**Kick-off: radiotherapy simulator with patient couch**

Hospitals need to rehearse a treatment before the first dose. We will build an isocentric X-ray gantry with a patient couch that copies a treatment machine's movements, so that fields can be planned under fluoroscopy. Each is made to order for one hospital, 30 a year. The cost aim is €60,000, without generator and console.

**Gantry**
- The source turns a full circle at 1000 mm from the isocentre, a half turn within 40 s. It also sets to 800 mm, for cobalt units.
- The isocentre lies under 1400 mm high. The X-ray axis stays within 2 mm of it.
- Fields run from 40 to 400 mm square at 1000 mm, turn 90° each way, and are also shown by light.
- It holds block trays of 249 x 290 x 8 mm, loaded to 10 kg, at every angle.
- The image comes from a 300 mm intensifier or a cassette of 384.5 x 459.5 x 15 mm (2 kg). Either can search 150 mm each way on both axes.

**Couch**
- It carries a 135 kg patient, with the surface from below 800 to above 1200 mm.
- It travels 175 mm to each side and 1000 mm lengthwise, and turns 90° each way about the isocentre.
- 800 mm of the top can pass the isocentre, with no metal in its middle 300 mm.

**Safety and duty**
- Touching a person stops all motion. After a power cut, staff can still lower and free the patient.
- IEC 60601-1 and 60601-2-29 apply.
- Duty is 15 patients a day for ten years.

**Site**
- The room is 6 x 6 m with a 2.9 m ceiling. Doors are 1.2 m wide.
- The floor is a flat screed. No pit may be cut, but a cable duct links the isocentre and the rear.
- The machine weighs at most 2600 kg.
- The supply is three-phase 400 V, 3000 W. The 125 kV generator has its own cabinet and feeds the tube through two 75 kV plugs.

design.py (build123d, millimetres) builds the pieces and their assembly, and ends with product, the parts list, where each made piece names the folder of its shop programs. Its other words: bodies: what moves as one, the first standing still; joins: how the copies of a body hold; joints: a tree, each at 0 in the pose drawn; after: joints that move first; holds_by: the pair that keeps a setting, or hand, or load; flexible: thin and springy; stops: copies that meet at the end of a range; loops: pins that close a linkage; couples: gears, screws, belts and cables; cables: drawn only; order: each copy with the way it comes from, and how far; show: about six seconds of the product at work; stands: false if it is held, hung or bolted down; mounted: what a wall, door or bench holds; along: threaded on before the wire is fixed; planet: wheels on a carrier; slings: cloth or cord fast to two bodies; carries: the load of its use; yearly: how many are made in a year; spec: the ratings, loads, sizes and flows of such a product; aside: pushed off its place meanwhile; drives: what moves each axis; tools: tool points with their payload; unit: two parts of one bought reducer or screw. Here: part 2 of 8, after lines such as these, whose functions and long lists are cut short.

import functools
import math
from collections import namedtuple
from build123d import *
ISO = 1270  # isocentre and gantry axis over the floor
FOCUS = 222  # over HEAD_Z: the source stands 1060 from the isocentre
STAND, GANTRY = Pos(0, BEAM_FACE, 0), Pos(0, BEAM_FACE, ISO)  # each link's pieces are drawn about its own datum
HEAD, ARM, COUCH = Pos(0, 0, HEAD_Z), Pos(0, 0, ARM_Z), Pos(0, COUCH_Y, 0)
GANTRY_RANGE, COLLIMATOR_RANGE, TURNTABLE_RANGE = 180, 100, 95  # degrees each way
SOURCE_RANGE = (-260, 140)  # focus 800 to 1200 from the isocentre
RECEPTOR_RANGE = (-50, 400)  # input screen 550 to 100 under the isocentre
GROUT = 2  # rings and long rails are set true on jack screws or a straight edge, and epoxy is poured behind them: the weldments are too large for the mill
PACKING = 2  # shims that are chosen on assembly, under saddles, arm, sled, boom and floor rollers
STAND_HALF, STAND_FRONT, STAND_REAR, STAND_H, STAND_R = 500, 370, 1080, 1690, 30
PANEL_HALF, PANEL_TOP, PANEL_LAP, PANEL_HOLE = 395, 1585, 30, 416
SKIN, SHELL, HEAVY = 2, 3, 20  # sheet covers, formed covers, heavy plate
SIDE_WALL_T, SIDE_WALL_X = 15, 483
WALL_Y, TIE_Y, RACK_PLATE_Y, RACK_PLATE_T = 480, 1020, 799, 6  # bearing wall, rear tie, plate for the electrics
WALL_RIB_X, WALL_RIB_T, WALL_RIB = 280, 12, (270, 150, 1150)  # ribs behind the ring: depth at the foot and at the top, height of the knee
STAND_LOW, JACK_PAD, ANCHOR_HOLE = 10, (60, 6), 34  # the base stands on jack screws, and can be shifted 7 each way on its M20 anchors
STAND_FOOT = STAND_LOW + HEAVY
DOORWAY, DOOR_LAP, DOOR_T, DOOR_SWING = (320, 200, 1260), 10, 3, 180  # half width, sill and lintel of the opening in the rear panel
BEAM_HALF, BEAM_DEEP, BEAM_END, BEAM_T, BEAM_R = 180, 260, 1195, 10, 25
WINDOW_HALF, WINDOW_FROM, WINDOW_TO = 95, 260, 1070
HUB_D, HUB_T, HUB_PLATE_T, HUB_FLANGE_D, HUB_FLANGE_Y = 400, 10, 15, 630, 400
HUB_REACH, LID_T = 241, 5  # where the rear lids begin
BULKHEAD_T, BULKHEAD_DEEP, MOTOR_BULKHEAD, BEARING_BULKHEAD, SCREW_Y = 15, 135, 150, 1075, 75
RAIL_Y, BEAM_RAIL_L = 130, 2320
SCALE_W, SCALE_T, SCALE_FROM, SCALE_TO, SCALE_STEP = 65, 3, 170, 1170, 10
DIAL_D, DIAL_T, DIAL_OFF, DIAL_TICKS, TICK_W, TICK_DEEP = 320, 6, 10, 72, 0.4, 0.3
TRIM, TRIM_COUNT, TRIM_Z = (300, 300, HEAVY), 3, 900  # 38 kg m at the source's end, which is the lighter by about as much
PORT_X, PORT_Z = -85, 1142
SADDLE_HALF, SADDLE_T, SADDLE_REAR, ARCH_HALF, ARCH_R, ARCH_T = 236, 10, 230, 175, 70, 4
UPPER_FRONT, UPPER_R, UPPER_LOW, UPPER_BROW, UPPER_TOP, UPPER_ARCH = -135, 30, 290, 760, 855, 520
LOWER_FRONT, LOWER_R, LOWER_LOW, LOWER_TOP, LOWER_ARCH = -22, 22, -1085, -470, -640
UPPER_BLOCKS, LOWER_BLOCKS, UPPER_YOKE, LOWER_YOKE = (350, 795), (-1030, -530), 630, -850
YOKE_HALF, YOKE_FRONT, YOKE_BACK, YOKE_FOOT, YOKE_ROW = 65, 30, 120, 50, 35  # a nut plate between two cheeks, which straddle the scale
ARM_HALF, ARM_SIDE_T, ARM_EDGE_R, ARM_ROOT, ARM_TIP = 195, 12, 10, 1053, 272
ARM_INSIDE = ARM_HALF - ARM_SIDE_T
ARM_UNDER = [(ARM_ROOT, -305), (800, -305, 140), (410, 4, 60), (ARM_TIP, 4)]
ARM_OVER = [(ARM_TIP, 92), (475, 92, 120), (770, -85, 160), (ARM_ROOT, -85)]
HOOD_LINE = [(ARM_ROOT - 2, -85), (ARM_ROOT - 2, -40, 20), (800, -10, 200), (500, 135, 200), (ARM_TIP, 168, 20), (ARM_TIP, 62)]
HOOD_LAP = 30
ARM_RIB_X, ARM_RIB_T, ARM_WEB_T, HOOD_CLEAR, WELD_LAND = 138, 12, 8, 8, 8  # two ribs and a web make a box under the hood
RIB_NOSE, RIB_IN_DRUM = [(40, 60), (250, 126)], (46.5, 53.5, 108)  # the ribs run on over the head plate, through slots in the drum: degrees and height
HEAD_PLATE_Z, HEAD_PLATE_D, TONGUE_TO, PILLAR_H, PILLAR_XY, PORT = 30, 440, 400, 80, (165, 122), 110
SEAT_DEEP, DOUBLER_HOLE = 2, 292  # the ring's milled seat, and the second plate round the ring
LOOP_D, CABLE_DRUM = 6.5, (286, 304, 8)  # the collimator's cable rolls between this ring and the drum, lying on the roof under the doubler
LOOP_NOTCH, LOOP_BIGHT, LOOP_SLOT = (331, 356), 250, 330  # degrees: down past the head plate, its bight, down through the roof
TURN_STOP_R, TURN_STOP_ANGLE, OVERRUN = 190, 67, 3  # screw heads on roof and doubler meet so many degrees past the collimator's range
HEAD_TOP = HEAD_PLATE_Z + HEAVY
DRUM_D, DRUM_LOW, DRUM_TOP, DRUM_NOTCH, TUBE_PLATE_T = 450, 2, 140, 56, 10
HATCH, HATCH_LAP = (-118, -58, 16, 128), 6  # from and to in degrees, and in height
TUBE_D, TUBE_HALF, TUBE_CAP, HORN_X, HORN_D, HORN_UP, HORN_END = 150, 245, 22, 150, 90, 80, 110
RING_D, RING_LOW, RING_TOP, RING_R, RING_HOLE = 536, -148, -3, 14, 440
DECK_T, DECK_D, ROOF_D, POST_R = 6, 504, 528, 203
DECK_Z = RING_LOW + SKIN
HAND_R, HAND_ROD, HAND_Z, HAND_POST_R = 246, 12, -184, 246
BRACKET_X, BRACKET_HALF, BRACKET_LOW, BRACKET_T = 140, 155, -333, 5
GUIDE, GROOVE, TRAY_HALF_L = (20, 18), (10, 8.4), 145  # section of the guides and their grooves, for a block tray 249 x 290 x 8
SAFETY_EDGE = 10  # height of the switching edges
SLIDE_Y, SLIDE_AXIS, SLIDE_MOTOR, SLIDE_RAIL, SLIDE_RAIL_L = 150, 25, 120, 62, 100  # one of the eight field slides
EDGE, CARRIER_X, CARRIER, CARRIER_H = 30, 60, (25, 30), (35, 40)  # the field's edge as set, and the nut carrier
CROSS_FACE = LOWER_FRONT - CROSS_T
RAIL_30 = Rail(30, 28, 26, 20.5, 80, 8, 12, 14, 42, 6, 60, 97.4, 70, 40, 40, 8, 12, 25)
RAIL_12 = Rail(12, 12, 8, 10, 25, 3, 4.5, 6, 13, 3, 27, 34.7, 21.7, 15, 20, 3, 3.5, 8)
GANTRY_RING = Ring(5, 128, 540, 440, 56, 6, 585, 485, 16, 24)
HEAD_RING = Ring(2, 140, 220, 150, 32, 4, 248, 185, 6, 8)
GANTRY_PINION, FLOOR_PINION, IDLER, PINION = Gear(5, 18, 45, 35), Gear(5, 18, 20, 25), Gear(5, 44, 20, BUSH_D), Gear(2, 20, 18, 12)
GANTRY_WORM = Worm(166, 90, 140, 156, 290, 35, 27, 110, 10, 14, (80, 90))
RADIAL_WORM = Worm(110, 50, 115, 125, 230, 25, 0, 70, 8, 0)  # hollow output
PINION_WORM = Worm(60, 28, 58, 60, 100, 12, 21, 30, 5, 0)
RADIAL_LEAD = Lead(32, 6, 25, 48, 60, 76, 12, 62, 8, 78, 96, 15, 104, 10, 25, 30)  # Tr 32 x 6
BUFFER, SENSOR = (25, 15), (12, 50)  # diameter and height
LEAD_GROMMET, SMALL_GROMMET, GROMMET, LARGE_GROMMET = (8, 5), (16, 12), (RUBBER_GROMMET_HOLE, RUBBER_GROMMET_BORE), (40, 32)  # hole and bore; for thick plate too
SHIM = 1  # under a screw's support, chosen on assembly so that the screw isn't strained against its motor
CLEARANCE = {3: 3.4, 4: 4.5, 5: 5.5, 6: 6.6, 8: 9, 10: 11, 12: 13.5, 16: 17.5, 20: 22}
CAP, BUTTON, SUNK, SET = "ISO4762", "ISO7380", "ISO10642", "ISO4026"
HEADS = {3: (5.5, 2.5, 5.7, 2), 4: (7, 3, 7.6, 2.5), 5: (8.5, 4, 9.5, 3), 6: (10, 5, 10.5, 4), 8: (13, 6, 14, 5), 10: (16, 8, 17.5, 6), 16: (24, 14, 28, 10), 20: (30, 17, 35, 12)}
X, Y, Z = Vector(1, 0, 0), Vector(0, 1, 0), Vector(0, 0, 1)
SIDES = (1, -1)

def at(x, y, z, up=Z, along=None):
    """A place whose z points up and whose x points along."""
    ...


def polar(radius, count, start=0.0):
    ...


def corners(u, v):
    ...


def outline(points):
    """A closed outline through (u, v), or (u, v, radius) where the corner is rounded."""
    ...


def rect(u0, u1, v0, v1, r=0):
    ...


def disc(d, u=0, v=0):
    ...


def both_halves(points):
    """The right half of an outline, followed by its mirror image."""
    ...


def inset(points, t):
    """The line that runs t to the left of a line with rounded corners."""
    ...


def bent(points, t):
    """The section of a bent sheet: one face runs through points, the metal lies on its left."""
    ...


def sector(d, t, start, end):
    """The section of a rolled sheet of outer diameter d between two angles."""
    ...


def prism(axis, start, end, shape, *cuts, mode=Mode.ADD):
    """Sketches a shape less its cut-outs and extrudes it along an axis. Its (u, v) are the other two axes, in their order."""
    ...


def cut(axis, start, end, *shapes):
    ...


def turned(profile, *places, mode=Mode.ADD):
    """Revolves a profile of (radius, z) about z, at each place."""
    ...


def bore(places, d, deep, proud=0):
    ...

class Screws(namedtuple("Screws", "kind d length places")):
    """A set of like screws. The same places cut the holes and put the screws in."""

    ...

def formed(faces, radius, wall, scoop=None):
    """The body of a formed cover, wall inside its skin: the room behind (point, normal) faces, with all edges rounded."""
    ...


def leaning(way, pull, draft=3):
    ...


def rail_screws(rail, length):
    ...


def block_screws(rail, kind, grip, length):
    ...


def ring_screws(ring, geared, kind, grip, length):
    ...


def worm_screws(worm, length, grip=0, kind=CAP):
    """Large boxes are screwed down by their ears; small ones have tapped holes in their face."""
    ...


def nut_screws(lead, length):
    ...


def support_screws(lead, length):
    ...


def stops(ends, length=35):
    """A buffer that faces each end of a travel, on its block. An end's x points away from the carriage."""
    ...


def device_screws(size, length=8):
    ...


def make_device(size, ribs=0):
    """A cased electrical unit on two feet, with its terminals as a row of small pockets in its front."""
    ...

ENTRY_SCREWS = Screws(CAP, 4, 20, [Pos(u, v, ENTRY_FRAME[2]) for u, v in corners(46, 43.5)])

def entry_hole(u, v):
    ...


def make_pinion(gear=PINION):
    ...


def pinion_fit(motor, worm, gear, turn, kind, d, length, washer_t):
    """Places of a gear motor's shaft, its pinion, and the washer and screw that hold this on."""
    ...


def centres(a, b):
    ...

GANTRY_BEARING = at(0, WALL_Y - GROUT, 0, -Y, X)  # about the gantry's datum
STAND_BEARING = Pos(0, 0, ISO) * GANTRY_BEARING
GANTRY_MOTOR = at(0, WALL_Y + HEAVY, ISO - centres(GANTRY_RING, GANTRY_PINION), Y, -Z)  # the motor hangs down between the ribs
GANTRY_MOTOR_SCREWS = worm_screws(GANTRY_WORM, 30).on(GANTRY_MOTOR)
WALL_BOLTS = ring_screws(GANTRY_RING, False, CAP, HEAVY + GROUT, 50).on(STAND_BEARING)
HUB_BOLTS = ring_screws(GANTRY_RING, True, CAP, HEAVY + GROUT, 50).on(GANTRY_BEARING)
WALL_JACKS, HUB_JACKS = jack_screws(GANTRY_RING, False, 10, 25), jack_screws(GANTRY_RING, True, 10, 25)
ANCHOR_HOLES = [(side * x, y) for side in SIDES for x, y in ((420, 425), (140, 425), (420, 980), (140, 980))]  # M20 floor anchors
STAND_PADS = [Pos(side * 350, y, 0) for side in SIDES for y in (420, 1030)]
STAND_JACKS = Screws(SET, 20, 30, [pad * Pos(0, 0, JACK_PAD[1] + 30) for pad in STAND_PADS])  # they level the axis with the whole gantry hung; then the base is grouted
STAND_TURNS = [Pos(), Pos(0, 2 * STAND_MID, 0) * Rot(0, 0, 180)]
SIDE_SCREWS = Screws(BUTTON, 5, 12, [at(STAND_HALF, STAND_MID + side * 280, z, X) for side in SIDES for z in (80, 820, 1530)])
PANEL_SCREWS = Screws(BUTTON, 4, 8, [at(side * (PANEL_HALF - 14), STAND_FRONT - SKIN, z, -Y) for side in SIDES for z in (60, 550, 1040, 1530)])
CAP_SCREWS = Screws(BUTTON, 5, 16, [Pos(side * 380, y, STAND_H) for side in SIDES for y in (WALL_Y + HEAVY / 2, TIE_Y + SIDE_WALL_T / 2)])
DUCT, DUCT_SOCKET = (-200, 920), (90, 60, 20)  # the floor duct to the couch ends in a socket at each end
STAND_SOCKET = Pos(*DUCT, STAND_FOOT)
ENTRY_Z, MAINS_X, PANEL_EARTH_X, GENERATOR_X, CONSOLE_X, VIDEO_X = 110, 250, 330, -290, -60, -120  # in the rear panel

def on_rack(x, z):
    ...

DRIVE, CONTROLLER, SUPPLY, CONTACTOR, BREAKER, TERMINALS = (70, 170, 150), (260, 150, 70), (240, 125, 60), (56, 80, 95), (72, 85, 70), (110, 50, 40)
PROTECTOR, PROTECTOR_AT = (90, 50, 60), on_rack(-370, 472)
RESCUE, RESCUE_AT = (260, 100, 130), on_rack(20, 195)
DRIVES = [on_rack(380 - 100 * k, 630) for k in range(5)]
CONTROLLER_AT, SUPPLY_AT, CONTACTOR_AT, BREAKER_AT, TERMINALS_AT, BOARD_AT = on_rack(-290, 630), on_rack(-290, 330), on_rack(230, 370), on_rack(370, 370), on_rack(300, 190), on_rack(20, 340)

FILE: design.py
DEVICE_SCREWS = Screws(CAP, 4, 8, [p for size, places in ((DRIVE, DRIVES), (CONTROLLER, [CONTROLLER_AT]), (SUPPLY, [SUPPLY_AT]), (CONTACTOR, [CONTACTOR_AT]), (BREAKER, [BREAKER_AT]), (TERMINALS, [TERMINALS_AT]), (PROTECTOR, [PROTECTOR_AT])) for p in device_screws(size).on(*places).places])
EARTH_STUD = on_rack(420, 172)
EARTH_SCREW = Screws(CAP, 6, 8, [EARTH_STUD * Pos(0, 0, 1.6)])
GLAND, REAR_ENTRY, CONSOLE_SOCKET, VIDEO_SOCKET = (at(x, STAND_REAR + SKIN, ENTRY_Z, Y, -X) for x in (MAINS_X, GENERATOR_X, CONSOLE_X, VIDEO_X))
BOARD, BOARD_T, BOARD_OFF, BOARD_HOLES = (110, 80), 1.6, 10, corners(50, 35)  # interlock relay board
BOARD_PLUGS = [(u, v) for v in (32, -32) for u in (30, 0, -30)]  # stop loops A and B, enable; supply, safe torque off, contactor coil
BOARD_POSTS = [BOARD_AT * Pos(u, v, 0) for u, v in BOARD_HOLES]
BOARD_SCREWS = Screws(CAP, 3, 6, [p * Pos(0, 0, BOARD_OFF + BOARD_T) for p in BOARD_POSTS])
PANEL_FACE, DOOR_FACE, DOOR_HALF = STAND_REAR + SKIN, STAND_REAR + SKIN + DOOR_T, DOORWAY[0] + DOOR_LAP
MAIN_SWITCH, MAIN_SWITCH_AT = (64, 60, 40), at(0, PANEL_FACE, 1370, Y, X)  # width and depth of its block, diameter of its knob
MAIN_SWITCH_SCREWS = Screws(BUTTON, 4, 8, [Pos(u, v, 0) for u, v in corners(24, 24)])
PANEL_EARTH = at(PANEL_EARTH_X, STAND_REAR, ENTRY_Z, -Y, X)  # the panel carries the main switch, so it has its own earth stud, on a bare spot
PANEL_EARTH_SCREW = Screws(CAP, 6, 12, [PANEL_EARTH * at(0, 0, -SKIN, -Z)])
HINGE = (32, 60, 6)  # a leaf: width, height, thickness
HINGES = [Pos(-DOOR_HALF - 7, DOOR_FACE + HINGE[2], z) for z in (DOORWAY[1] + 130, DOORWAY[2] - 130)]
FRAME_LEAF_SCREWS = Screws(SUNK, 4, 16, [at(-15, 0, side * 18, Y) for side in SIDES])
DOOR_LEAF_SCREWS = FRAME_LEAF_SCREWS.on(Pos(40, 0, 0))
HINGE_NUTS = FRAME_LEAF_SCREWS.on(*HINGES).behind(HINGE[2] + DOOR_T + SKIN) + DOOR_LEAF_SCREWS.on(*HINGES).behind(HINGE[2] + DOOR_T)
DOOR_LOCK, LOCK_DEEP = at(DOORWAY[0] - 28, DOOR_FACE, sum(DOORWAY[1:]) / 2, Y, X), 19
LOCK_SCREW = Screws(BUTTON, 5, 12, [at(0, 0, -LOCK_DEEP, -Z)])


def stand_plan(low, high):
    half = STAND_HALF - SKIN
    prism("z", low, high, rect(-half, half, STAND_FRONT + 8, STAND_REAR - 8, STAND_R), disc(40, *DUCT), *[disc(ANCHOR_HOLE, *spot) for spot in ANCHOR_HOLES])
    STAND_JACKS.tap(0)


def make_stand_base():
    with BuildPart() as base:
        stand_plan(STAND_LOW, STAND_FOOT)
        device_screws(DUCT_SOCKET).on(STAND_SOCKET).tap_blind()
    return base.part


def make_base_grout():
    with BuildPart() as grout:  # poured from the open edge, behind a shutter; sleeves keep duct and anchors free
        stand_plan(0, STAND_LOW)
        bore(STAND_PADS, JACK_PAD[0], 0, JACK_PAD[1])
    return grout.part


def make_jack_pad():
    with BuildPart() as pad:
        prism("z", 0, JACK_PAD[1], disc(JACK_PAD[0]))
    return pad.part


def make_wall_rib():
    back, top, (foot, head, knee) = WALL_Y + HEAVY, PANEL_TOP - 5, WALL_RIB
    with BuildPart() as rib:  # leads the gantry's overhung moment from the ring down into the base
        prism("x", WALL_RIB_X, WALL_RIB_X + WALL_RIB_T, outline([(back, STAND_FOOT), (back + foot, STAND_FOOT), (back + foot, knee), (back + head, top), (back, top)]))
    return rib.part


def make_stand_wall():
    front, rear = STAND_FRONT + STAND_R + 2, STAND_REAR - STAND_R - 2
    with BuildPart() as wall:
        prism("x", SIDE_WALL_X, SIDE_WALL_X + SIDE_WALL_T, rect(front, rear, STAND_FOOT, PANEL_TOP - 5), rect(560, 890, 900, 1420, 60))
        SIDE_SCREWS.tap()
    return wall.part


def crested(low):
    """A cross wall of the stand, whose crest carries the top cap."""
    return outline(both_halves([(SIDE_WALL_X, low), (SIDE_WALL_X, PANEL_TOP - 5), (430, STAND_H - SHELL)]))


def make_bearing_wall():
    with BuildPart() as wall:
        prism("y", WALL_Y, WALL_Y + HEAVY, crested(STAND_FOOT), disc(GANTRY_RING.bore - 10, 0, ISO), disc(GANTRY_WORM.pilot + 0.4, 0, GANTRY_MOTOR.position.Z))
        WALL_BOLTS.clear()
        GANTRY_MOTOR_SCREWS.tap()
        CAP_SCREWS.tap_blind()
        WALL_JACKS.on(STAND_BEARING).tap(0)
    return wall.part


def make_stand_tie():
    with BuildPart() as tie:
        prism("y", TIE_Y, TIE_Y + SIDE_WALL_T, crested(1460))
        CAP_SCREWS.tap_blind()
    return tie.part


def make_rack_plate():
    with BuildPart() as plate:
        prism("y", RACK_PLATE_Y, RACK_PLATE_Y + RACK_PLATE_T, rect(-SIDE_WALL_X, SIDE_WALL_X, 120, 760))
        DEVICE_SCREWS.tap()
        device_screws(RESCUE).on(RESCUE_AT).tap()
        EARTH_SCREW.tap()
        bore(BOARD_POSTS, 3, RACK_PLATE_T)
    return plate.part


def make_stand_side():
    edge = PANEL_HALF - PANEL_LAP
    with BuildPart() as cover:
        prism("z", 3, PANEL_TOP, bent([(edge, STAND_FRONT), (STAND_HALF, STAND_FRONT, STAND_R), (STAND_HALF, STAND_REAR, STAND_R), (edge, STAND_REAR)], SKIN))
        SIDE_SCREWS.clear()
        PANEL_SCREWS.on(*STAND_TURNS).clinch()
    return cover.part


def make_front_panel():
    with BuildPart() as panel:  # one of two halves that meet behind the beam
        prism("y", STAND_FRONT - SKIN, STAND_FRONT, rect(0.5, PANEL_HALF, 5, PANEL_TOP), disc(PANEL_HOLE, 0, ISO))
        PANEL_SCREWS.clear()
    return panel.part


def vents(low):
    return [rect(side * 60, side * 280, z, z + 8, 4) for side in SIDES for z in range(low, low + 160, 24)]


def make_rear_panel():
    half, sill, lintel = DOORWAY
    with BuildPart() as panel:  # it stays on the stand, with all incoming cables and the main switch
        prism("y", STAND_REAR, PANEL_FACE, rect(-PANEL_HALF, PANEL_HALF, 5, PANEL_TOP), rect(-half, half, sill, lintel, 15), *vents(lintel + 50), disc(25.4, MAINS_X, ENTRY_Z), entry_hole(GENERATOR_X, ENTRY_Z))
        bore([CONSOLE_SOCKET, VIDEO_SOCKET], 22.3, SKIN)
        bore([MAIN_SWITCH_AT], MAIN_SWITCH[2] + 1, SKIN)
        MAIN_SWITCH_SCREWS.on(MAIN_SWITCH_AT).clear()
        PANEL_EARTH_SCREW.clear()
        FRAME_LEAF_SCREWS.on(*HINGES).clinch()
        ENTRY_SCREWS.on(REAR_ENTRY).tap()
        PANEL_SCREWS.on(STAND_TURNS[1]).clear()
    return panel.part


def make_door():
    _, sill, lintel = DOORWAY
    with BuildPart() as door:  # over the electrics and the gantry's drive
        prism("y", PANEL_FACE, DOOR_FACE, rect(-DOOR_HALF, DOOR_HALF, sill - DOOR_LAP, lintel + DOOR_LAP, 10), *vents(sill + 50))
        bore([DOOR_LOCK], 22.3, DOOR_T)
        DOOR_LEAF_SCREWS.on(*HINGES).clinch()
    return door.part


def make_frame_leaf():
    wide, high, t = HINGE
    with BuildPart() as leaf:  # the two outer knuckles and the pin
        prism("z", -high / 2, high / 2, [rect(-wide, 0, -t - DOOR_T, 0), disc(2 * t - 1)])
        cut("z", -high / 6 - 0.1, high / 6 + 0.1, disc(2 * t + 0.4))
        prism("z", -high / 2, high / 2, disc(5))
        FRAME_LEAF_SCREWS.clear()
    return leaf.part


def make_door_leaf():
    wide, high, t = HINGE
    with BuildPart() as leaf:
        prism("z", -high / 2, high / 2, rect(t, wide, -t, 0))
        prism("z", -high / 6, high / 6, [rect(0, t, -t, 0), disc(2 * t - 1)], disc(5.1))
        DOOR_LEAF_SCREWS.clear()
    return leaf.part


def make_lock_housing():
    with BuildPart() as housing:  # 22 mm panel hole
        turned([(5.1, -16), (11, -16), (11, 0), (14, 0), (14, 5, 2), (8.1, 5), (8.1, -4), (5.1, -4)])
    return housing.part


def make_lock_insert():
    with BuildPart() as insert:  # a square at each end: for the key, and for the cam
        turned([(0, -16.1), (5, -16.1), (5, -3.9), (8, -3.9), (8, -2), (0, -2)])
        prism("z", -2, 4, rect(-4, 4, -4, 4))
        prism("z", -LOCK_DEEP, -16.1, rect(-3.5, 3.5, -3.5, 3.5, 1))
        LOCK_SCREW.tap(2)
    return insert.part


def make_lock_cam():
    grip = -DOOR_T - SKIN - 0.1
    with BuildPart() as cam:  # it turns behind the rear panel
        prism("y", -8, 8, outline([(-8, -LOCK_DEEP), (22, -LOCK_DEEP), (32, grip - 3), (45, grip - 3), (45, grip), (30, grip), (20, -16.1), (-8, -16.1)]))
        cut("z", -LOCK_DEEP, -16.1, rect(-3.55, 3.55, -3.55, 3.55, 1))
    return cam.part


def make_main_switch():
    wide, deep, knob = MAIN_SWITCH
    with BuildPart() as switch:
        prism("z", -SKIN - deep, -SKIN, rect(-wide / 2, wide / 2, -wide / 2, wide / 2, 4))
        prism("z", -SKIN, 10, disc(knob))
        prism("z", 10, 28, rect(-5, 5, 1 - knob / 2, knob / 2 - 1, 4))
        cut("x", -5, 5, disc(7, 0, 19))  # for a padlock
        MAIN_SWITCH_SCREWS.tap(2)
    return switch.part


@functools.cache
def stand_cap_body(wall):
    rim = PANEL_TOP + 1
    faces = [((0, 0, STAND_H), Z), ((0, 0, rim - 60), -Z), ((0, STAND_FRONT, rim), leaning(-Y, Z)), ((0, STAND_REAR, rim), leaning(Y, Z))]
    return formed(faces + [((side * STAND_HALF, 0, rim), leaning(X * side, Z)) for side in SIDES], STAND_R, wall)


def make_stand_cap():
    with BuildPart() as cap:
        add(stand_cap_body(0))
        add(stand_cap_body(SHELL), mode=Mode.SUBTRACT)
        split(bisect_by=Plane.XY.offset(PANEL_TOP + 1))
        CAP_SCREWS.clear()
    return cap.part


def make_interlock_board():
    with BuildPart() as board:
        prism("z", 0, BOARD_T, rect(-BOARD[0] / 2, BOARD[0] / 2, -BOARD[1] / 2, BOARD[1] / 2), *[disc(3.2, u, v) for u, v in BOARD_HOLES])
    return board.part


def make_gantry_pinion():
    return make_pinion(GANTRY_PINION)


# ================================================================ beam
ENDS = [Pos(), Rot(0, 180, 0)]  # the source's end and the receptor's end are alike
BEAM_INSIDE = BEAM_HALF - BEAM_T
BEAM_RAILS = [at(side * (BEAM_HALF + GROUT), RAIL_Y, 0, X * side, Z) for side in SIDES]
BEAM_RAIL_SCREWS = rail_screws(RAIL_30, BEAM_RAIL_L).on(*BEAM_RAILS)
UPPER_BLOCKS_AT, LOWER_BLOCKS_AT = ([rail * Pos(z, 0, 0) for rail in BEAM_RAILS for z in zs] for zs in (UPPER_BLOCKS, LOWER_BLOCKS))
UPPER_BLOCK_SCREWS, LOWER_BLOCK_SCREWS = (block_screws(RAIL_30, SUNK, SADDLE_T + PACKING, 20).on(*places) for places in (UPPER_BLOCKS_AT, LOWER_BLOCKS_AT))
TRAVEL_ENDS = [(z + travel, side) for zs, span in ((UPPER_BLOCKS, SOURCE_RANGE), (LOWER_BLOCKS, RECEPTOR_RANGE)) for z, travel, side in zip(zs, span, (-1, 1))]
BEAM_STOPS = stops([at(flank * BEAM_HALF, RAIL_Y - 32, z + side * RAIL_30.block_l / 2, X * flank, Z * side) for flank in SIDES for z, side in TRAVEL_ENDS])
BEAM_SENSORS = [at(BEAM_HALF + GROUT + RAIL_30.gap - 1, RAIL_Y + 23, z + side * RAIL_30.steel_l / 2, -X) for z, side in TRAVEL_ENDS]  # 1 from the blocks
BEAM_SENSOR_NUTS = [p * Pos(0, 0, p.position.X - BEAM_INSIDE) for p in BEAM_SENSORS]
RADIAL_MOTOR = at(0, SCREW_Y, MOTOR_BULKHEAD, -Z, Y)
RADIAL_MOTOR_SCREWS = worm_screws(RADIAL_WORM, 25, BULKHEAD_T).on(RADIAL_MOTOR)
RADIAL_WASHER = RADIAL_MOTOR * Pos(0, 0, RADIAL_WORM.thick)
RADIAL_END_SCREW = Screws(CAP, 8, 20, [RADIAL_WASHER * Pos(0, 0, 3)])
RADIAL_SUPPORT = at(0, SCREW_Y, BEARING_BULKHEAD + BULKHEAD_T + SHIM, -Z, Y)
RADIAL_SUPPORT_SCREWS = support_screws(RADIAL_LEAD, 30).on(RADIAL_SUPPORT)
RADIAL_SPAN = BEARING_BULKHEAD + BULKHEAD_T + SHIM - MOTOR_BULKHEAD - 3
UPPER_NUT, LOWER_NUT = at(0, SCREW_Y, UPPER_YOKE + HEAVY / 2, -Z, Y), at(0, SCREW_Y, LOWER_YOKE - HEAVY / 2, Z, Y)
UPPER_NUT_SCREWS, LOWER_NUT_SCREWS = (nut_screws(RADIAL_LEAD, 60).on(nut) for nut in (UPPER_NUT, LOWER_NUT))
YOKE_SPOTS, YOKE_CHEEKS = corners(YOKE_HALF + HEAVY / 2, YOKE_ROW), [Pos(), Pos(-2 * YOKE_HALF - HEAVY, 0, 0)]
UPPER_YOKE_SCREWS = Screws(SUNK, 10, 30, [at(u, UPPER_FRONT, UPPER_YOKE + v, -Y) for u, v in YOKE_SPOTS])
LOWER_YOKE_SCREWS = Screws(SUNK, 10, 40, [at(u, CROSS_FACE, LOWER_YOKE + v, -Y) for u, v in YOKE_SPOTS])
GUARD_SCREWS = Screws(BUTTON, 5, 12, [at(side * 60, BULKHEAD_DEEP + SKIN, z + BULKHEAD_T / 2, Y) for side in SIDES for z in (MOTOR_BULKHEAD, BEARING_BULKHEAD)])
LID_SCREWS = Screws(SUNK, 5, 16, [at(side * (BEAM_HALF - BEAM_T / 2), BEAM_DEEP + LID_T, z, Y) for side in SIDES for z in range(280, BEAM_END, 220)])
END_SCREWS = Screws(SUNK, 5, 16, [Pos(side * (BEAM_HALF - BEAM_T / 2), y, BEAM_END + LID_T) for side in SIDES for y in (50, 220)])
SCALE_SCREWS = Screws(SUNK, 4, 10, [at(0, -SCALE_T, z, -Y) for z in (SCALE_FROM + 20, SCALE_TO - 20)])
DIAL_SCREWS = Screws(SUNK, 5, 25, [at(u, -DIAL_OFF - DIAL_T, v, -Y) for u, v in polar(60, 4, 45)])
POINTER_BEARING, POINTER_AT = (5, 16, 5), at(0, -DIAL_OFF - DIAL_T - 1, 0, -Y)  # ball bearing 625
POINTER_SCREW = Screws(CAP, 5, 12, [POINTER_AT * Pos(0, 0, POINTER_BEARING[2])])
BEAM_EARTH = at(100, BEAM_T, -10, Y, X)  # behind the dial
BEAM_EARTH_SCREW = Screws(CAP, 6, 10, [BEAM_EARTH * Pos(0, 0, 1.6)])
TRIM_AT = [at(0, BEAM_DEEP - k * TRIM[2], TRIM_Z, -Y, X) for k in range(TRIM_COUNT)]
TRIM_BOLTS = Screws(CAP, 10, 80, [at(u, BEAM_DEEP + LID_T, TRIM_Z + v, Y) for u, v in corners(110, 110)])
TRIM_NUTS = TRIM_BOLTS.behind(LID_T + TRIM_COUNT * TRIM[2])
JUNCTION = (90, 50, 36)  # terminal box
BEAM_JUNCTION = at(70, BULKHEAD_DEEP + SKIN, 380, Y, -X)
GUARD_WAY, SADDLE_WAY = (130, 600), (-50, -790)  # the receptor's cable passes the guard, then the saddle
BEAM_ENTRY = at(PORT_X, 0, PORT_Z, -Y, X)


def make_beam():
    windows = [rect(-WINDOW_HALF, WINDOW_HALF, side * WINDOW_FROM, side * WINDOW_TO, 8) for side in SIDES]
    with BuildPart() as beam:
        prism("z", -BEAM_END, BEAM_END, bent([(-BEAM_HALF, BEAM_DEEP), (-BEAM_HALF, 0, BEAM_R), (BEAM_HALF, 0, BEAM_R), (BEAM_HALF, BEAM_DEEP)], BEAM_T))
        cut("y", 0, BEAM_T, *windows, entry_hole(PORT_X, PORT_Z))
        for group in (BEAM_RAIL_SCREWS, SCALE_SCREWS.on(*ENDS), DIAL_SCREWS, BEAM_EARTH_SCREW, BEAM_STOPS.screws, ENTRY_SCREWS.on(BEAM_ENTRY)):
            group.tap()
        LID_SCREWS.on(*ENDS).tap_blind()
        END_SCREWS.on(*ENDS).tap_blind()
        bore(BEAM_SENSORS, SENSOR[0], 0, SENSOR[1])
    return beam.part


def make_rail_bed(rail=RAIL_30, length=BEAM_RAIL_L):
    with BuildPart() as bed:
        prism("z", -GROUT, 0, rect(-length / 2, length / 2, -rail.wide / 2, rail.wide / 2))
        rail_screws(rail, length).clear()
    return bed.part


@functools.cache
def make_block_shim(rail=RAIL_30):
    with BuildPart() as shim:
        prism("z", rail.rise, rail.rise + PACKING, rect(-rail.steel_l / 2, rail.steel_l / 2, -rail.block_w / 2, rail.block_w / 2, 4))
        block_screws(rail, CAP, PACKING, PACKING).clear()
    return shim.part


def bulkhead(z, hole):
    corner = BEAM_R - BEAM_T
    prism("z", z, z + BULKHEAD_T, outline(both_halves([(BEAM_INSIDE - corner, BEAM_T), (BEAM_INSIDE, BEAM_T + corner), (BEAM_INSIDE, BULKHEAD_DEEP - corner), (BEAM_INSIDE - corner, BULKHEAD_DEEP)])), disc(hole, 0, SCREW_Y))
    GUARD_SCREWS.tap_blind()


def make_motor_bulkhead():
    with BuildPart() as plate:
        bulkhead(MOTOR_BULKHEAD, RADIAL_WORM.pilot + 0.4)
        RADIAL_MOTOR_SCREWS.clear()
    return plate.part


def make_bearing_bulkhead():
    with BuildPart() as plate:
        bulkhead(BEARING_BULKHEAD, RADIAL_LEAD.pilot + 0.4)
        RADIAL_SUPPORT_SCREWS.tap()
    return plate.part


def make_hub_plate():
    with BuildPart() as plate:
        prism("y", BEAM_DEEP, BEAM_DEEP + HUB_PLATE_T, [disc(HUB_D + 20), rect(-BEAM_HALF - 12, BEAM_HALF + 12, -HUB_REACH, HUB_REACH)], disc(HUB_D - 30))
    return plate.part


def make_hub_drum():
    with BuildPart() as drum:
        prism("y", BEAM_DEEP + HUB_PLATE_T, HUB_FLANGE_Y, sector(HUB_D, HUB_T, -89.95, 269.95))
    return drum.part


def make_hub_flange():
    with BuildPart() as flange:
        prism("y", HUB_FLANGE_Y, HUB_FLANGE_Y + HEAVY, disc(HUB_FLANGE_D), disc(HUB_D - 30))
        HUB_BOLTS.clear()
        HUB_JACKS.on(GANTRY_BEARING).tap(0)
    return flange.part


def make_screw_guard():
    with BuildPart() as guard:  # parts the screw from the cables
        prism("y", BULKHEAD_DEEP, BULKHEAD_DEEP + SKIN, rect(2 - BEAM_INSIDE, BEAM_INSIDE - 2, MOTOR_BULKHEAD + 1, BEARING_BULKHEAD + BULKHEAD_T + 3), disc(GROMMET[0], *GUARD_WAY))
        GUARD_SCREWS.clear()
        device_screws(JUNCTION).on(BEAM_JUNCTION).clinch()
    return guard.part


def make_beam_lid():
    with BuildPart() as lid:  # either end takes the trim weights
        prism("y", BEAM_DEEP, BEAM_DEEP + LID_T, rect(-BEAM_HALF - 3, BEAM_HALF + 3, HUB_REACH + 8, BEAM_END))
        LID_SCREWS.clear()
        TRIM_BOLTS.on(*ENDS).clear()
    return lid.part


def make_beam_end():
    half = BEAM_HALF + 3
    with BuildPart() as plate:
        prism("z", BEAM_END, BEAM_END + LID_T, outline(both_halves([(half, 0, BEAM_R), (half, BEAM_DEEP + LID_T)])))
        END_SCREWS.clear()
    return plate.part


def make_trim_weight():
    with BuildPart() as weight:
        prism("z", 0, TRIM[2], rect(-TRIM[0] / 2, TRIM[0] / 2, -TRIM[1] / 2, TRIM[1] / 2, 10))
        TRIM_BOLTS.on(TRIM_AT[0].inverse()).clear()
    return weight.part


SCALE_TICKS = [((SCALE_W / 2 - (26 if k % 5 == 0 else 16), z), (SCALE_W / 2 - 4, z)) for k, z in enumerate(range(WINDOW_FROM, WINDOW_TO + 1, SCALE_STEP))]
DIAL_MARKS = [(polar(DIAL_D / 2 - (26 if k % 6 == 0 else 15), DIAL_TICKS)[k], polar(DIAL_D / 2 - 4, DIAL_TICKS)[k]) for k in range(DIAL_TICKS)]


def engrave(axis, face, into, marks):
    cut(axis, face, face + into * TICK_DEEP, *[bent(inset(mark, -TICK_W / 2), TICK_W) for mark in marks])


def make_scale():
    with BuildPart() as scale_strip:
        prism("y", -SCALE_T, 0, rect(-SCALE_W / 2, SCALE_W / 2, SCALE_FROM, SCALE_TO, 3))
        engrave("y", -SCALE_T, 1, SCALE_TICKS)
        SCALE_SCREWS.clear()
    return scale_strip.part


def make_dial_spacer():
    with BuildPart() as spacer:
        prism("y", -DIAL_OFF, 0, disc(150), disc(60))
        DIAL_SCREWS.clear()
    return spacer.part


def make_dial():
    with BuildPart() as dial:
        prism("y", -DIAL_OFF - DIAL_T, -DIAL_OFF, disc(DIAL_D))
        engrave("y", -DIAL_OFF - DIAL_T, 1, DIAL_MARKS)
        DIAL_SCREWS.clear()
        POINTER_SCREW.tap()
    return dial.part


def make_pointer():
    back, r, drop = POINTER_AT.position.Y, 34, 12
    with BuildPart() as pointer:  # the hub hangs below the pivot and keeps the needle plumb
        prism("y", back - POINTER_BEARING[2], back, [disc(2 * r, 0, -drop), outline(both_halves([(4.5, 0), (1, 100)]))], disc(POINTER_BEARING[1] + 0.02))
    return pointer.part

# ================================================================ saddles
ROOT_COLUMNS, ROOT_ROWS = (-115, -40, 40, 115), (575, 715)
ROOT_BOLTS = Screws(CAP, 10, 35, [at(x, UPPER_FRONT - PACKING - HEAVY, z, -Y) for x in ROOT_COLUMNS for z in ROOT_ROWS])
ROOT_SHIMS = [at(0, UPPER_FRONT, z, -Y, X) for z in ROOT_ROWS]  # they bring the central ray onto the isocentre
FROM_GANTRY = HEAD.inverse() * GANTRY


def saddle(front, radius, low, high):
    prism("z", low, high, bent([(-SADDLE_HALF, SADDLE_REAR), (-SADDLE_HALF, front, radius), (SADDLE_HALF, front, radius), (SADDLE_HALF, SADDLE_REAR)], SADDLE_T))


def arch(start, crown, half=ARCH_HALF, radius=ARCH_R):
    return outline(both_halves([(half, start), (half, crown, radius)]))


def make_source_saddle():
    with BuildPart() as shell:
        saddle(UPPER_FRONT, UPPER_R, UPPER_LOW, UPPER_TOP)
        cut("y", UPPER_FRONT, UPPER_FRONT + SADDLE_T, arch(UPPER_LOW, UPPER_ARCH))
        cut("x", -SADDLE_HALF, SADDLE_HALF, outline([(UPPER_FRONT, UPPER_BROW), (UPPER_FRONT + 60, UPPER_BROW, 40), (25, UPPER_TOP, 60), (SADDLE_REAR, UPPER_TOP), (SADDLE_REAR, UPPER_TOP + 9), (UPPER_FRONT, UPPER_TOP + 9)]))
        UPPER_BLOCK_SCREWS.clear()
        UPPER_YOKE_SCREWS.clear()
        ROOT_BOLTS.tap()
    return shell.part


def make_saddle_arch():
    inside, corner = SADDLE_HALF - SADDLE_T, UPPER_R - SADDLE_T
    with BuildPart() as strip:
        prism("y", UPPER_FRONT + SADDLE_T, -12, bent(both_halves([(inside, UPPER_LOW), (ARCH_HALF, UPPER_LOW, 10), (ARCH_HALF, UPPER_ARCH, ARCH_R)]), -ARCH_T))
        cut("z", UPPER_LOW, UPPER_LOW + ARCH_T, *[outline([(side * inside, UPPER_FRONT + SADDLE_T + corner), (side * inside, UPPER_FRONT + SADDLE_T), (side * (inside - corner), UPPER_FRONT + SADDLE_T)]) for side in SIDES])
    return strip.part


def make_saddle_brow():
    inside, back = SADDLE_HALF - SADDLE_T, UPPER_FRONT + SADDLE_T
    with BuildPart() as plate:
        prism("z", UPPER_BROW - 6, UPPER_BROW, outline(both_halves([(inside, back, UPPER_R - SADDLE_T), (inside, -12)])))
    return plate.part


def make_root_shim():
    half = ARM_INSIDE
    with BuildPart() as shim:
        prism("z", 0, PACKING, rect(-half, half, -20, 20, 4), *[disc(CLEARANCE[10], x) for x in ROOT_COLUMNS])
    return shim.part


def make_yoke_plate():
    with BuildPart() as plate:
        prism("z", UPPER_YOKE - HEAVY / 2, UPPER_YOKE + HEAVY / 2, rect(-YOKE_HALF, YOKE_HALF, YOKE_FRONT, YOKE_BACK), disc(RADIAL_LEAD.nut_d + 0.4, 0, SCREW_Y))
        UPPER_NUT_SCREWS.tap()
    return plate.part


def yoke_cheek(z, foot, screws):
    edge = [(foot, YOKE_FOOT), (foot + 35, YOKE_FOOT), (YOKE_BACK, 18)]
    prism("x", YOKE_HALF, YOKE_HALF + HEAVY, outline([(y, z - v) for y, v in edge] + [(y, z + v) for y, v in edge[::-1]]))
    screws.tap_blind()


def make_source_cheek():
    with BuildPart() as cheek:
        yoke_cheek(UPPER_YOKE, UPPER_FRONT + SADDLE_T, UPPER_YOKE_SCREWS)
    return cheek.part


def make_receptor_cheek():
    with BuildPart() as cheek:
        yoke_cheek(LOWER_YOKE, LOWER_FRONT + SADDLE_T, LOWER_YOKE_SCREWS)
    return cheek.part


def make_receptor_saddle():
    with BuildPart() as shell:
        saddle(LOWER_FRONT, LOWER_R, LOWER_LOW, LOWER_TOP)
        cut("y", LOWER_FRONT, LOWER_FRONT + SADDLE_T, arch(LOWER_TOP, LOWER_ARCH), disc(SMALL_GROMMET[0], *SADDLE_WAY))
        LOWER_BLOCK_SCREWS.clear()
        LOWER_YOKE_SCREWS.clear()
    return shell.part


# ================================================================ source arm and head
HEAD_BEARING = at(0, 0, HEAD_PLATE_Z + SEAT_DEEP, -Z, X)
HEAD_BOLTS = ring_screws(HEAD_RING, False, CAP, HEAVY - SEAT_DEEP, 35).on(HEAD_BEARING)
ROOF_BOLTS = ring_screws(HEAD_RING, True, SUNK, DECK_T, 20).on(HEAD_BEARING)
HEAD_STOP = Screws(CAP, 8, 25, [at(*polar(TURN_STOP_R, 1, TURN_STOP_ANGLE)[0], HEAD_PLATE_Z - HEAVY, -Z)])  # all three stop screws are set in thread-locking compound
STOP_SWING = COLLIMATOR_RANGE + OVERRUN + math.degrees((HEADS[8][0] + HEADS[6][0]) / 2 / TURN_STOP_R)
ROOF_STOPS = Screws(CAP, 6, 6, [Pos(*polar(TURN_STOP_R, 1, TURN_STOP_ANGLE + side * STOP_SWING)[0]) for side in SIDES])
HEAD_MOTOR = at(0, centres(HEAD_RING, PINION), HEAD_TOP, Z, -X)
HEAD_FIT = pinion_fit(HEAD_MOTOR, PINION_WORM, PINION, 90, BUTTON, 5, 12, 1.2)
HEAD_MOTOR_SCREWS = worm_screws(PINION_WORM, 30, HEAVY, SUNK).on(HEAD_MOTOR)
HEAD_PILLARS = [Pos(u, v, HEAD_TOP) for u, v in corners(*PILLAR_XY)]
TUBE_WASHERS, CENTRING_HOLE = [Pos(u, v, DRUM_TOP) for u, v in corners(*PILLAR_XY)], 11  # the tube is shifted until its focus lies on the collimator's axis
TUBE_PLATE_SCREWS = Screws(CAP, 8, 25, [p * Pos(0, 0, 2) for p in TUBE_WASHERS])
PORT_SCREWS = Screws(SUNK, 6, 25, [at(u, v, DRUM_TOP - TUBE_PLATE_T, -Z) for u, v in polar(46, 4, 45)])  # tube port, four M6 on 92
DRUM_SCREWS = Screws(BUTTON, 4, 10, [at(u, v, DRUM_TOP - TUBE_PLATE_T / 2 - 0.01, Vector(u, v, 0)) for u, v in polar(DRUM_D / 2, 4, 45)])
HOOD_SCREWS = Screws(SUNK, 4, 16, [at(side * ARM_HALF, y, z - 19, X * side) for side in SIDES for y, z in ((330, ARM_OVER[0][1]), (980, ARM_OVER[-1][1]))])
TUBE_CAPS = [at(side * (TUBE_HALF - TUBE_CAP), 0, FOCUS, X * side, Z) for side in SIDES]
TUBE_CAP_SCREWS = Screws(SUNK, 4, 30, [Pos(u, v, TUBE_CAP) for u, v in polar(56, 3)])
MIRROR_Z, MIRROR, LAMP, FRAME_T = 100, (80, 108, 1), (40, 40, 62), 1.5
LAMP_AT = Pos(0, MIRROR_Z - FOCUS, HEAD_TOP) * Rot(0, 0, 90)  # behind the hatch, as far from the mirror as the focus
MIRROR_SCREWS = Screws(CAP, 4, 12, [Pos(side * 28, 66, HEAD_TOP + FRAME_T) for side in SIDES])
MIRROR_AT = at(0, 0, MIRROR_Z, Y + Z, X) * Pos(0, 15.2, 0)  # it takes the whole cone round a 400 field's corners, which is wider at the lower edge
HEAD_JUNCTION, HEAD_EARTH = Pos(135, -20, HEAD_TOP) * Rot(0, 0, 90), Pos(125, -95, HEAD_TOP)
HEAD_EARTH_SCREW = Screws(CAP, 6, 12, [HEAD_EARTH * Pos(0, 0, 1.6)])
HATCH_SCREWS = Screws(BUTTON, 3, 5, [at(*polar(DRUM_D / 2 + 1, 1, angle)[0], z, Vector(*polar(1, 1, angle)[0])) for angle in (HATCH[0] + HATCH_LAP / 2, HATCH[1] - HATCH_LAP / 2) for z in (HATCH[2] + 10, HATCH[3] - 10)])
HOOD_WAY, TUBE_WAY = (70, 100), (105, 160)  # cable ways: from the hood into the drum, and up to the tube
DRUM_INLET = at(*polar(DRUM_D / 2, 1, 72)[0], HOOD_WAY[1], Vector(*polar(1, 1, 72)[0]))
HOOD_INLET = at(-105, 650, 62.5, (0, 145, 300))
WEB_INLET = HOOD_INLET * Pos(0, 0, -HOOD_CLEAR - WELD_LAND)
ARM_CREST = inset([HOOD_LINE[2][:2], HOOD_LINE[3], (ARM_TIP + 14, HOOD_LINE[4][1] - 2)], HOOD_CLEAR)


def arm_side(side):
    prism("x", side * ARM_INSIDE, side * ARM_HALF, outline(ARM_UNDER + ARM_OVER))


def make_arm_side(side=1):
    with BuildPart() as plate:
        arm_side(side)
        outer = plate.faces().sort_by(Axis.X)[-1 if side > 0 else 0]
        fillet([e for e in outer.edges() if e.bounding_box().size.Y > 1], ARM_EDGE_R)
        HOOD_SCREWS.clear()
    return plate.part


def make_arm_flange():
    with BuildPart() as flange:
        prism("y", ARM_ROOT, ARM_ROOT + HEAVY, rect(-ARM_HALF, ARM_HALF, ARM_UNDER[0][1], ARM_OVER[-1][1], ARM_EDGE_R))
        ROOT_BOLTS.on(FROM_GANTRY).clear()
    return flange.part


def make_arm_belly():
    with BuildPart() as strip:
        prism("x", -ARM_INSIDE, ARM_INSIDE, bent(ARM_UNDER, -6))
    return strip.part


def make_arm_rib():
    root, knee, bend, _ = inset(ARM_UNDER, -6)
    leave = Vector(*bend[:2]) + (Vector(*knee[:2]) - Vector(*bend[:2])).normalized() * 30
    heel = [(leave.X, leave.Y), (TONGUE_TO, HEAD_PLATE_Z - 10), (TONGUE_TO, HEAD_TOP), (RIB_NOSE[0][0], HEAD_TOP)]
    with BuildPart() as rib:
        prism("x", ARM_RIB_X, ARM_RIB_X + ARM_RIB_T, outline([root, knee, *heel, *RIB_NOSE, (ARM_CREST[-1][0], RIB_NOSE[-1][1], 6), *ARM_CREST[::-1], (ARM_ROOT, ARM_OVER[-1][1] - 4)]))
    return rib.part


def make_arm_web():
    with BuildPart() as web:  # the box's top flange; it ends short of the root, where the bolts are reached
        prism("x", -ARM_RIB_X, ARM_RIB_X, bent(inset(ARM_CREST, WELD_LAND), ARM_WEB_T))
        bore([WEB_INLET], LARGE_GROMMET[0], ARM_WEB_T + 1, 1)
    return web.part


def head_outline():
    return [disc(HEAD_PLATE_D), rect(-ARM_INSIDE, ARM_INSIDE, 0, TONGUE_TO)]


def loop_notch():
    return sector(HEAD_PLATE_D + 10, 15, *LOOP_NOTCH)


def make_head_plate(seat=True):
    with BuildPart() as plate:
        prism("z", HEAD_PLATE_Z, HEAD_TOP, head_outline(), disc(PORT), loop_notch(), disc(PINION_WORM.pilot + 0.4, 0, HEAD_MOTOR.position.Y))
        HEAD_BOLTS.clear()
        HEAD_MOTOR_SCREWS.clear()
        bore(HEAD_PILLARS, 8, HEAVY)
        bore(HEAD_STOP.places, CLEARANCE[10], 2 * HEAVY)  # room for the stop screw's tip
        for group in (MIRROR_SCREWS, HEAD_EARTH_SCREW, device_screws(LAMP).on(LAMP_AT), device_screws(JUNCTION).on(HEAD_JUNCTION)):
            group.tap(HEAVY)
        if seat:
            cut("z", HEAD_PLATE_Z, HEAD_PLATE_Z + SEAT_DEEP, disc(HEAD_RING.race + 0.1))
    return plate.part


def make_head_doubler():
    notch = 40
    with BuildPart() as plate:  # welded under the head plate all round its edges, and to the arm's sides and belly
        prism("z", HEAD_PLATE_Z - HEAVY, HEAD_PLATE_Z, head_outline(), disc(DOUBLER_HOLE), rect(-notch, notch, 0, HEAD_MOTOR.position.Y + notch, notch - 5), loop_notch())
        HEAD_STOP.tap()
    return plate.part


def make_hood_cheek():
    with BuildPart() as cheek:
        prism("x", ARM_INSIDE - SKIN, ARM_INSIDE, outline([(HOOD_LINE[0][0], ARM_OVER[-1][1] - HOOD_LAP), *HOOD_LINE[1:-1], *inset(ARM_OVER, -HOOD_LAP)[:-1]]))
        HOOD_SCREWS.clinch()
    return cheek.part


def make_hood():
    with BuildPart() as hood:
        prism("x", SKIN - ARM_INSIDE, ARM_INSIDE - SKIN, bent(HOOD_LINE, SKIN))
        cut("y", ARM_TIP, ARM_TIP + SKIN, disc(GROMMET[0], *HOOD_WAY), *[rect(side * (ARM_RIB_X - 1.5), side * (ARM_RIB_X + ARM_RIB_T + 1.5), 0, RIB_NOSE[-1][1] + 2) for side in SIDES])
        bore([HOOD_INLET], GROMMET[0], 10, 10)
    return hood.part


def make_drum():
    with BuildPart() as drum:
        prism("z", DRUM_LOW, DRUM_TOP + 4, sector(DRUM_D, SKIN, 90.05, 449.95))
        cut("z", DRUM_LOW, HEAD_TOP, sector(DRUM_D + 10, 20, 90 - DRUM_NOTCH, 90 + DRUM_NOTCH))
        cut("z", DRUM_LOW, RIB_IN_DRUM[2], sector(DRUM_D + 10, 20, *RIB_IN_DRUM[:2]), sector(DRUM_D + 10, 20, 180 - RIB_IN_DRUM[1], 180 - RIB_IN_DRUM[0]))
        cut("z", HEAD_TOP + HATCH_LAP, HATCH[3] - HATCH_LAP, sector(DRUM_D + 10, 20, HATCH[0] + HATCH_LAP, HATCH[1] - HATCH_LAP))
        HATCH_SCREWS.tap(0)
        bore([DRUM_INLET], GROMMET[0], 10, 2)
        DRUM_SCREWS.clear()
    return drum.part


def make_rating_plate():
    with BuildPart() as plate:  # it is also the hatch through which the field lamp is changed and centred
        prism("z", *HATCH[2:], sector(DRUM_D + 2, 1, *HATCH[:2]))
        HATCH_SCREWS.clear()
    return plate.part


def make_lamp():
    w, _, high = LAMP
    filament = MIRROR_Z - HEAD_TOP
    with BuildPart() as lamp:  # three knurled screws move the filament across, up and along the light's axis
        add(make_device(LAMP))
        bore([at(w / 2, 0, filament, X)], 16, 4)
        turned([(0, 0), (2, 0), (2, 4), (5, 4), (5, 9), (0, 9)], *[at(-w / 2, v, z, -X) for v, z in ((-12, filament), (12, filament), (0, filament - 22))])
    return lamp.part


def make_tube_plate():
    with BuildPart() as plate:
        prism("z", DRUM_TOP - TUBE_PLATE_T, DRUM_TOP, disc(DRUM_D - 2 * SKIN - 1), disc(66), disc(SMALL_GROMMET[0], *TUBE_WAY))
        bore(TUBE_WASHERS, CENTRING_HOLE, TUBE_PLATE_T)
        PORT_SCREWS.clear()
        DRUM_SCREWS.tap_blind()
    return plate.part


def make_tube_housing():
    r, end = TUBE_D / 2, TUBE_HALF - TUBE_CAP
    with BuildPart() as housing:
        half = [(r + 3, 0), (r + 3, 48), (r + 6, 48), (r + 6, 62), (r, 62), (r, end), (0, end)]
        turned([*[(u, -v) for u, v in half[:0:-1]], *half[1:]], at(0, 0, FOCUS, X))
        turned([(0, -70), (HORN_D / 2, -70, 38), (HORN_D / 2, HORN_END - 20), (HORN_D / 2 - 10, HORN_END - 20), (HORN_D / 2 - 10, HORN_END), (0, HORN_END)], *[at(side * HORN_X, 0, FOCUS + HORN_UP, Y) for side in SIDES])  # 75 kV sockets
        prism("z", DRUM_TOP, FOCUS - 40, disc(110))
        turned([(0, r - 5), (14, r - 5), (14, r + 14, 3), (0, r + 14)], at(0, 0, FOCUS, Z - Y * 2))  # oil plug
        bore([at(0, 0, DRUM_TOP, -Z)], 50, 12)
        PORT_SCREWS.tap(2)
        TUBE_CAP_SCREWS.on(*TUBE_CAPS).tap(2)
    return housing.part


def make_tube_cap():
    with BuildPart() as cap:
        turned([(0, 0), (TUBE_D / 2 + 2, 0), (TUBE_D / 2 + 2, TUBE_CAP, 10), (45, TUBE_CAP), (42, TUBE_CAP - 3), (0, TUBE_CAP - 3)])
        TUBE_CAP_SCREWS.clear()
    return cap.part


def make_mirror_frame():
    back, top = MIRROR_Z + MIRROR[2] * math.sqrt(2), (MIRROR_AT * Pos(0, -MIRROR[1] / 2, MIRROR[2])).position
    with BuildPart() as frame:  # the mirror is glued under it, face outward; the X-rays pass both, which count toward the tube's filter
        prism("x", -MIRROR[0] / 2, MIRROR[0] / 2, bent([(top.Y, top.Z), (back - HEAD_TOP, HEAD_TOP, 3.5), (76, HEAD_TOP)], FRAME_T))
        MIRROR_SCREWS.clear()
    return frame.part


def make_pane(size):
    with BuildPart() as pane:
        prism("z", 0, size[2], rect(-size[0] / 2, size[0] / 2, -size[1] / 2, size[1] / 2))
    return pane.part


# ================================================================ collimator
BLADE_SLIDES = [at(0, 0, -DECK_T, -Z, X) * Rot(0, 0, 90 * k) for k in range(4)]  # hang under the roof
WIRE_SLIDES = [Pos(0, 0, DECK_Z + DECK_T) * Rot(0, 0, 90 * k) for k in range(4)]  # stand on the deck
SLIDES = BLADE_SLIDES + WIRE_SLIDES
SLIDE_RAIL_AT, SLIDE_BLOCK_AT = Pos(SLIDE_RAIL, SLIDE_Y, 0), Pos(CARRIER_X, SLIDE_Y, 0)
STEPPER_AT, SLIDE_NUT_AT = at(SLIDE_MOTOR, SLIDE_Y, SLIDE_AXIS, -X, Z), at(CARRIER_X + CARRIER[0] / 2, SLIDE_Y, SLIDE_AXIS, -X, Z)
SLIDE_RAIL_SCREWS = rail_screws(RAIL_12, SLIDE_RAIL_L).on(SLIDE_RAIL_AT)
STEPPER_SCREWS = Screws(CAP, 3, 6, [Pos(u, v, SKIN) for u, v in corners(15.5, 15.5)])  # NEMA 17
FOOT_SCREWS = Screws(CAP, 3, 6, [Pos(SLIDE_MOTOR + 13, SLIDE_Y + side * 28, SKIN) for side in SIDES])
FIELD_STOP = Screws(CAP, 6, 6, [Pos(SLIDE_RAIL - SLIDE_RAIL_L / 2 - 5.1, SLIDE_Y, 0)])  # keeps the block on its rail
STEPPER_L, ENCODER = 34, (36, 16)
SLIDE_NUT_SCREWS = Screws(CAP, 3, 8, [at(side * 8, 0, -3.5, -Z) for side in SIDES])
CARRIER_SCREWS = [block_screws(RAIL_12, CAP, high + SKIN, high + 5).on(SLIDE_BLOCK_AT) for high in CARRIER_H]
LEAF_AT = [slide * Pos(0, 0, RAIL_12.rise + CARRIER_H[k % 2]) for k, slide in enumerate(SLIDES)]  # the two pairs cross on two levels
LEAF_HOLES = [disc(CLEARANCE[3], CARRIER_X + u, SLIDE_Y + v) for u, v in corners(RAIL_12.along / 2, RAIL_12.across / 2)]
POST_H = -2 * DECK_T - DECK_Z
POSTS = [at(u, v, -DECK_T, -Z) for u, v in polar(POST_R, 4)]
DECK_SCREWS = Screws(SUNK, 6, 16, [at(u, v, DECK_Z, -Z) for u, v in polar(POST_R, 4)])
HAND_SPOTS = polar(HAND_POST_R, 4, 52)
HAND_SWITCHES, HAND_LEADS = [at(u, v, RING_LOW, -Z) for u, v in HAND_SPOTS], polar(210, 4, 33)  # the hand ring is the head's touch ring
HAND_SCREWS = Screws(CAP, 6, 16, [Pos(u, v, DECK_Z + DECK_T) for u, v in HAND_SPOTS])
GUIDE_LOW, GUIDE_X = BRACKET_LOW + SAFETY_EDGE, BRACKET_X - BRACKET_T
GUIDE_Z = GUIDE_LOW + GUIDE[1] / 2
GUIDES = [Pos(0, 0, GUIDE_Z) * Rot(0, turn, 0) for turn in (0, 180)]  # both are open toward the couch
GUIDE_SCREWS = Screws(SUNK, 4, 14, [at(BRACKET_X, side * y, GUIDE_Z, X) for side in SIDES for y in (50, 125)])
PLUNGER = Screws(CAP, 8, BRACKET_T + GUIDE[0] - GROOVE[0], [at(BRACKET_X, 0, GUIDE_Z, X)])  # its pin drops into a notch in the tray's edge
BRACKET_SCREWS = Screws(CAP, 5, 12, [at(BRACKET_X - 27, y, DECK_Z - BRACKET_T, -Z) for y in (-60, 60)])
HALF_TURNS = [Pos(), Rot(0, 0, 180)]
WINDOW, WINDOW_SCREWS = 196, Screws(BUTTON, 4, 8, [at(u, v, DECK_Z - SKIN, -Z) for u, v in corners(91, 91)])
STEP_DRIVER, STEP_DRIVER_AT = (60, 40, 30), Pos(70, -194, DECK_Z + DECK_T) * Rot(0, 0, 90)
PROJECTOR, PROJECTOR_AT, PROJECTOR_WAY = (40, 44, 50), at(55, 180, DECK_Z, -Z, Y), (55, 190)
READOUT, READOUT_Z = (24, 44, 4), -92  # degrees round the ring, height, thickness


def make_roof():
    with BuildPart() as roof:
        prism("z", -DECK_T, 0, disc(ROOF_D), rect(-53, 53, -53, 53, 4), Rot(0, 0, LOOP_SLOT) * rect(CABLE_DRUM[1] / 2 - 2, CABLE_DRUM[1] / 2 + 10, -24, 24, 5))
        ROOF_BOLTS.clear()
        bore(POSTS, 6, DECK_T)
        SLIDE_RAIL_SCREWS.on(*BLADE_SLIDES).tap()
        FOOT_SCREWS.on(*BLADE_SLIDES).tap()
        FIELD_STOP.on(*BLADE_SLIDES).tap()
        ROOF_STOPS.tap()
    return roof.part


def make_cable_drum():
    inner, outer, high = CABLE_DRUM
    with BuildPart() as ring:  # it also keeps the cable from the ring's teeth; its notches clear the tips of the stop screws
        prism("z", 0, high, disc(outer), disc(inner), *[disc(FIELD_STOP.d + 2, p.position.X, p.position.Y) for p in FIELD_STOP.on(*BLADE_SLIDES).places])
    return ring.part
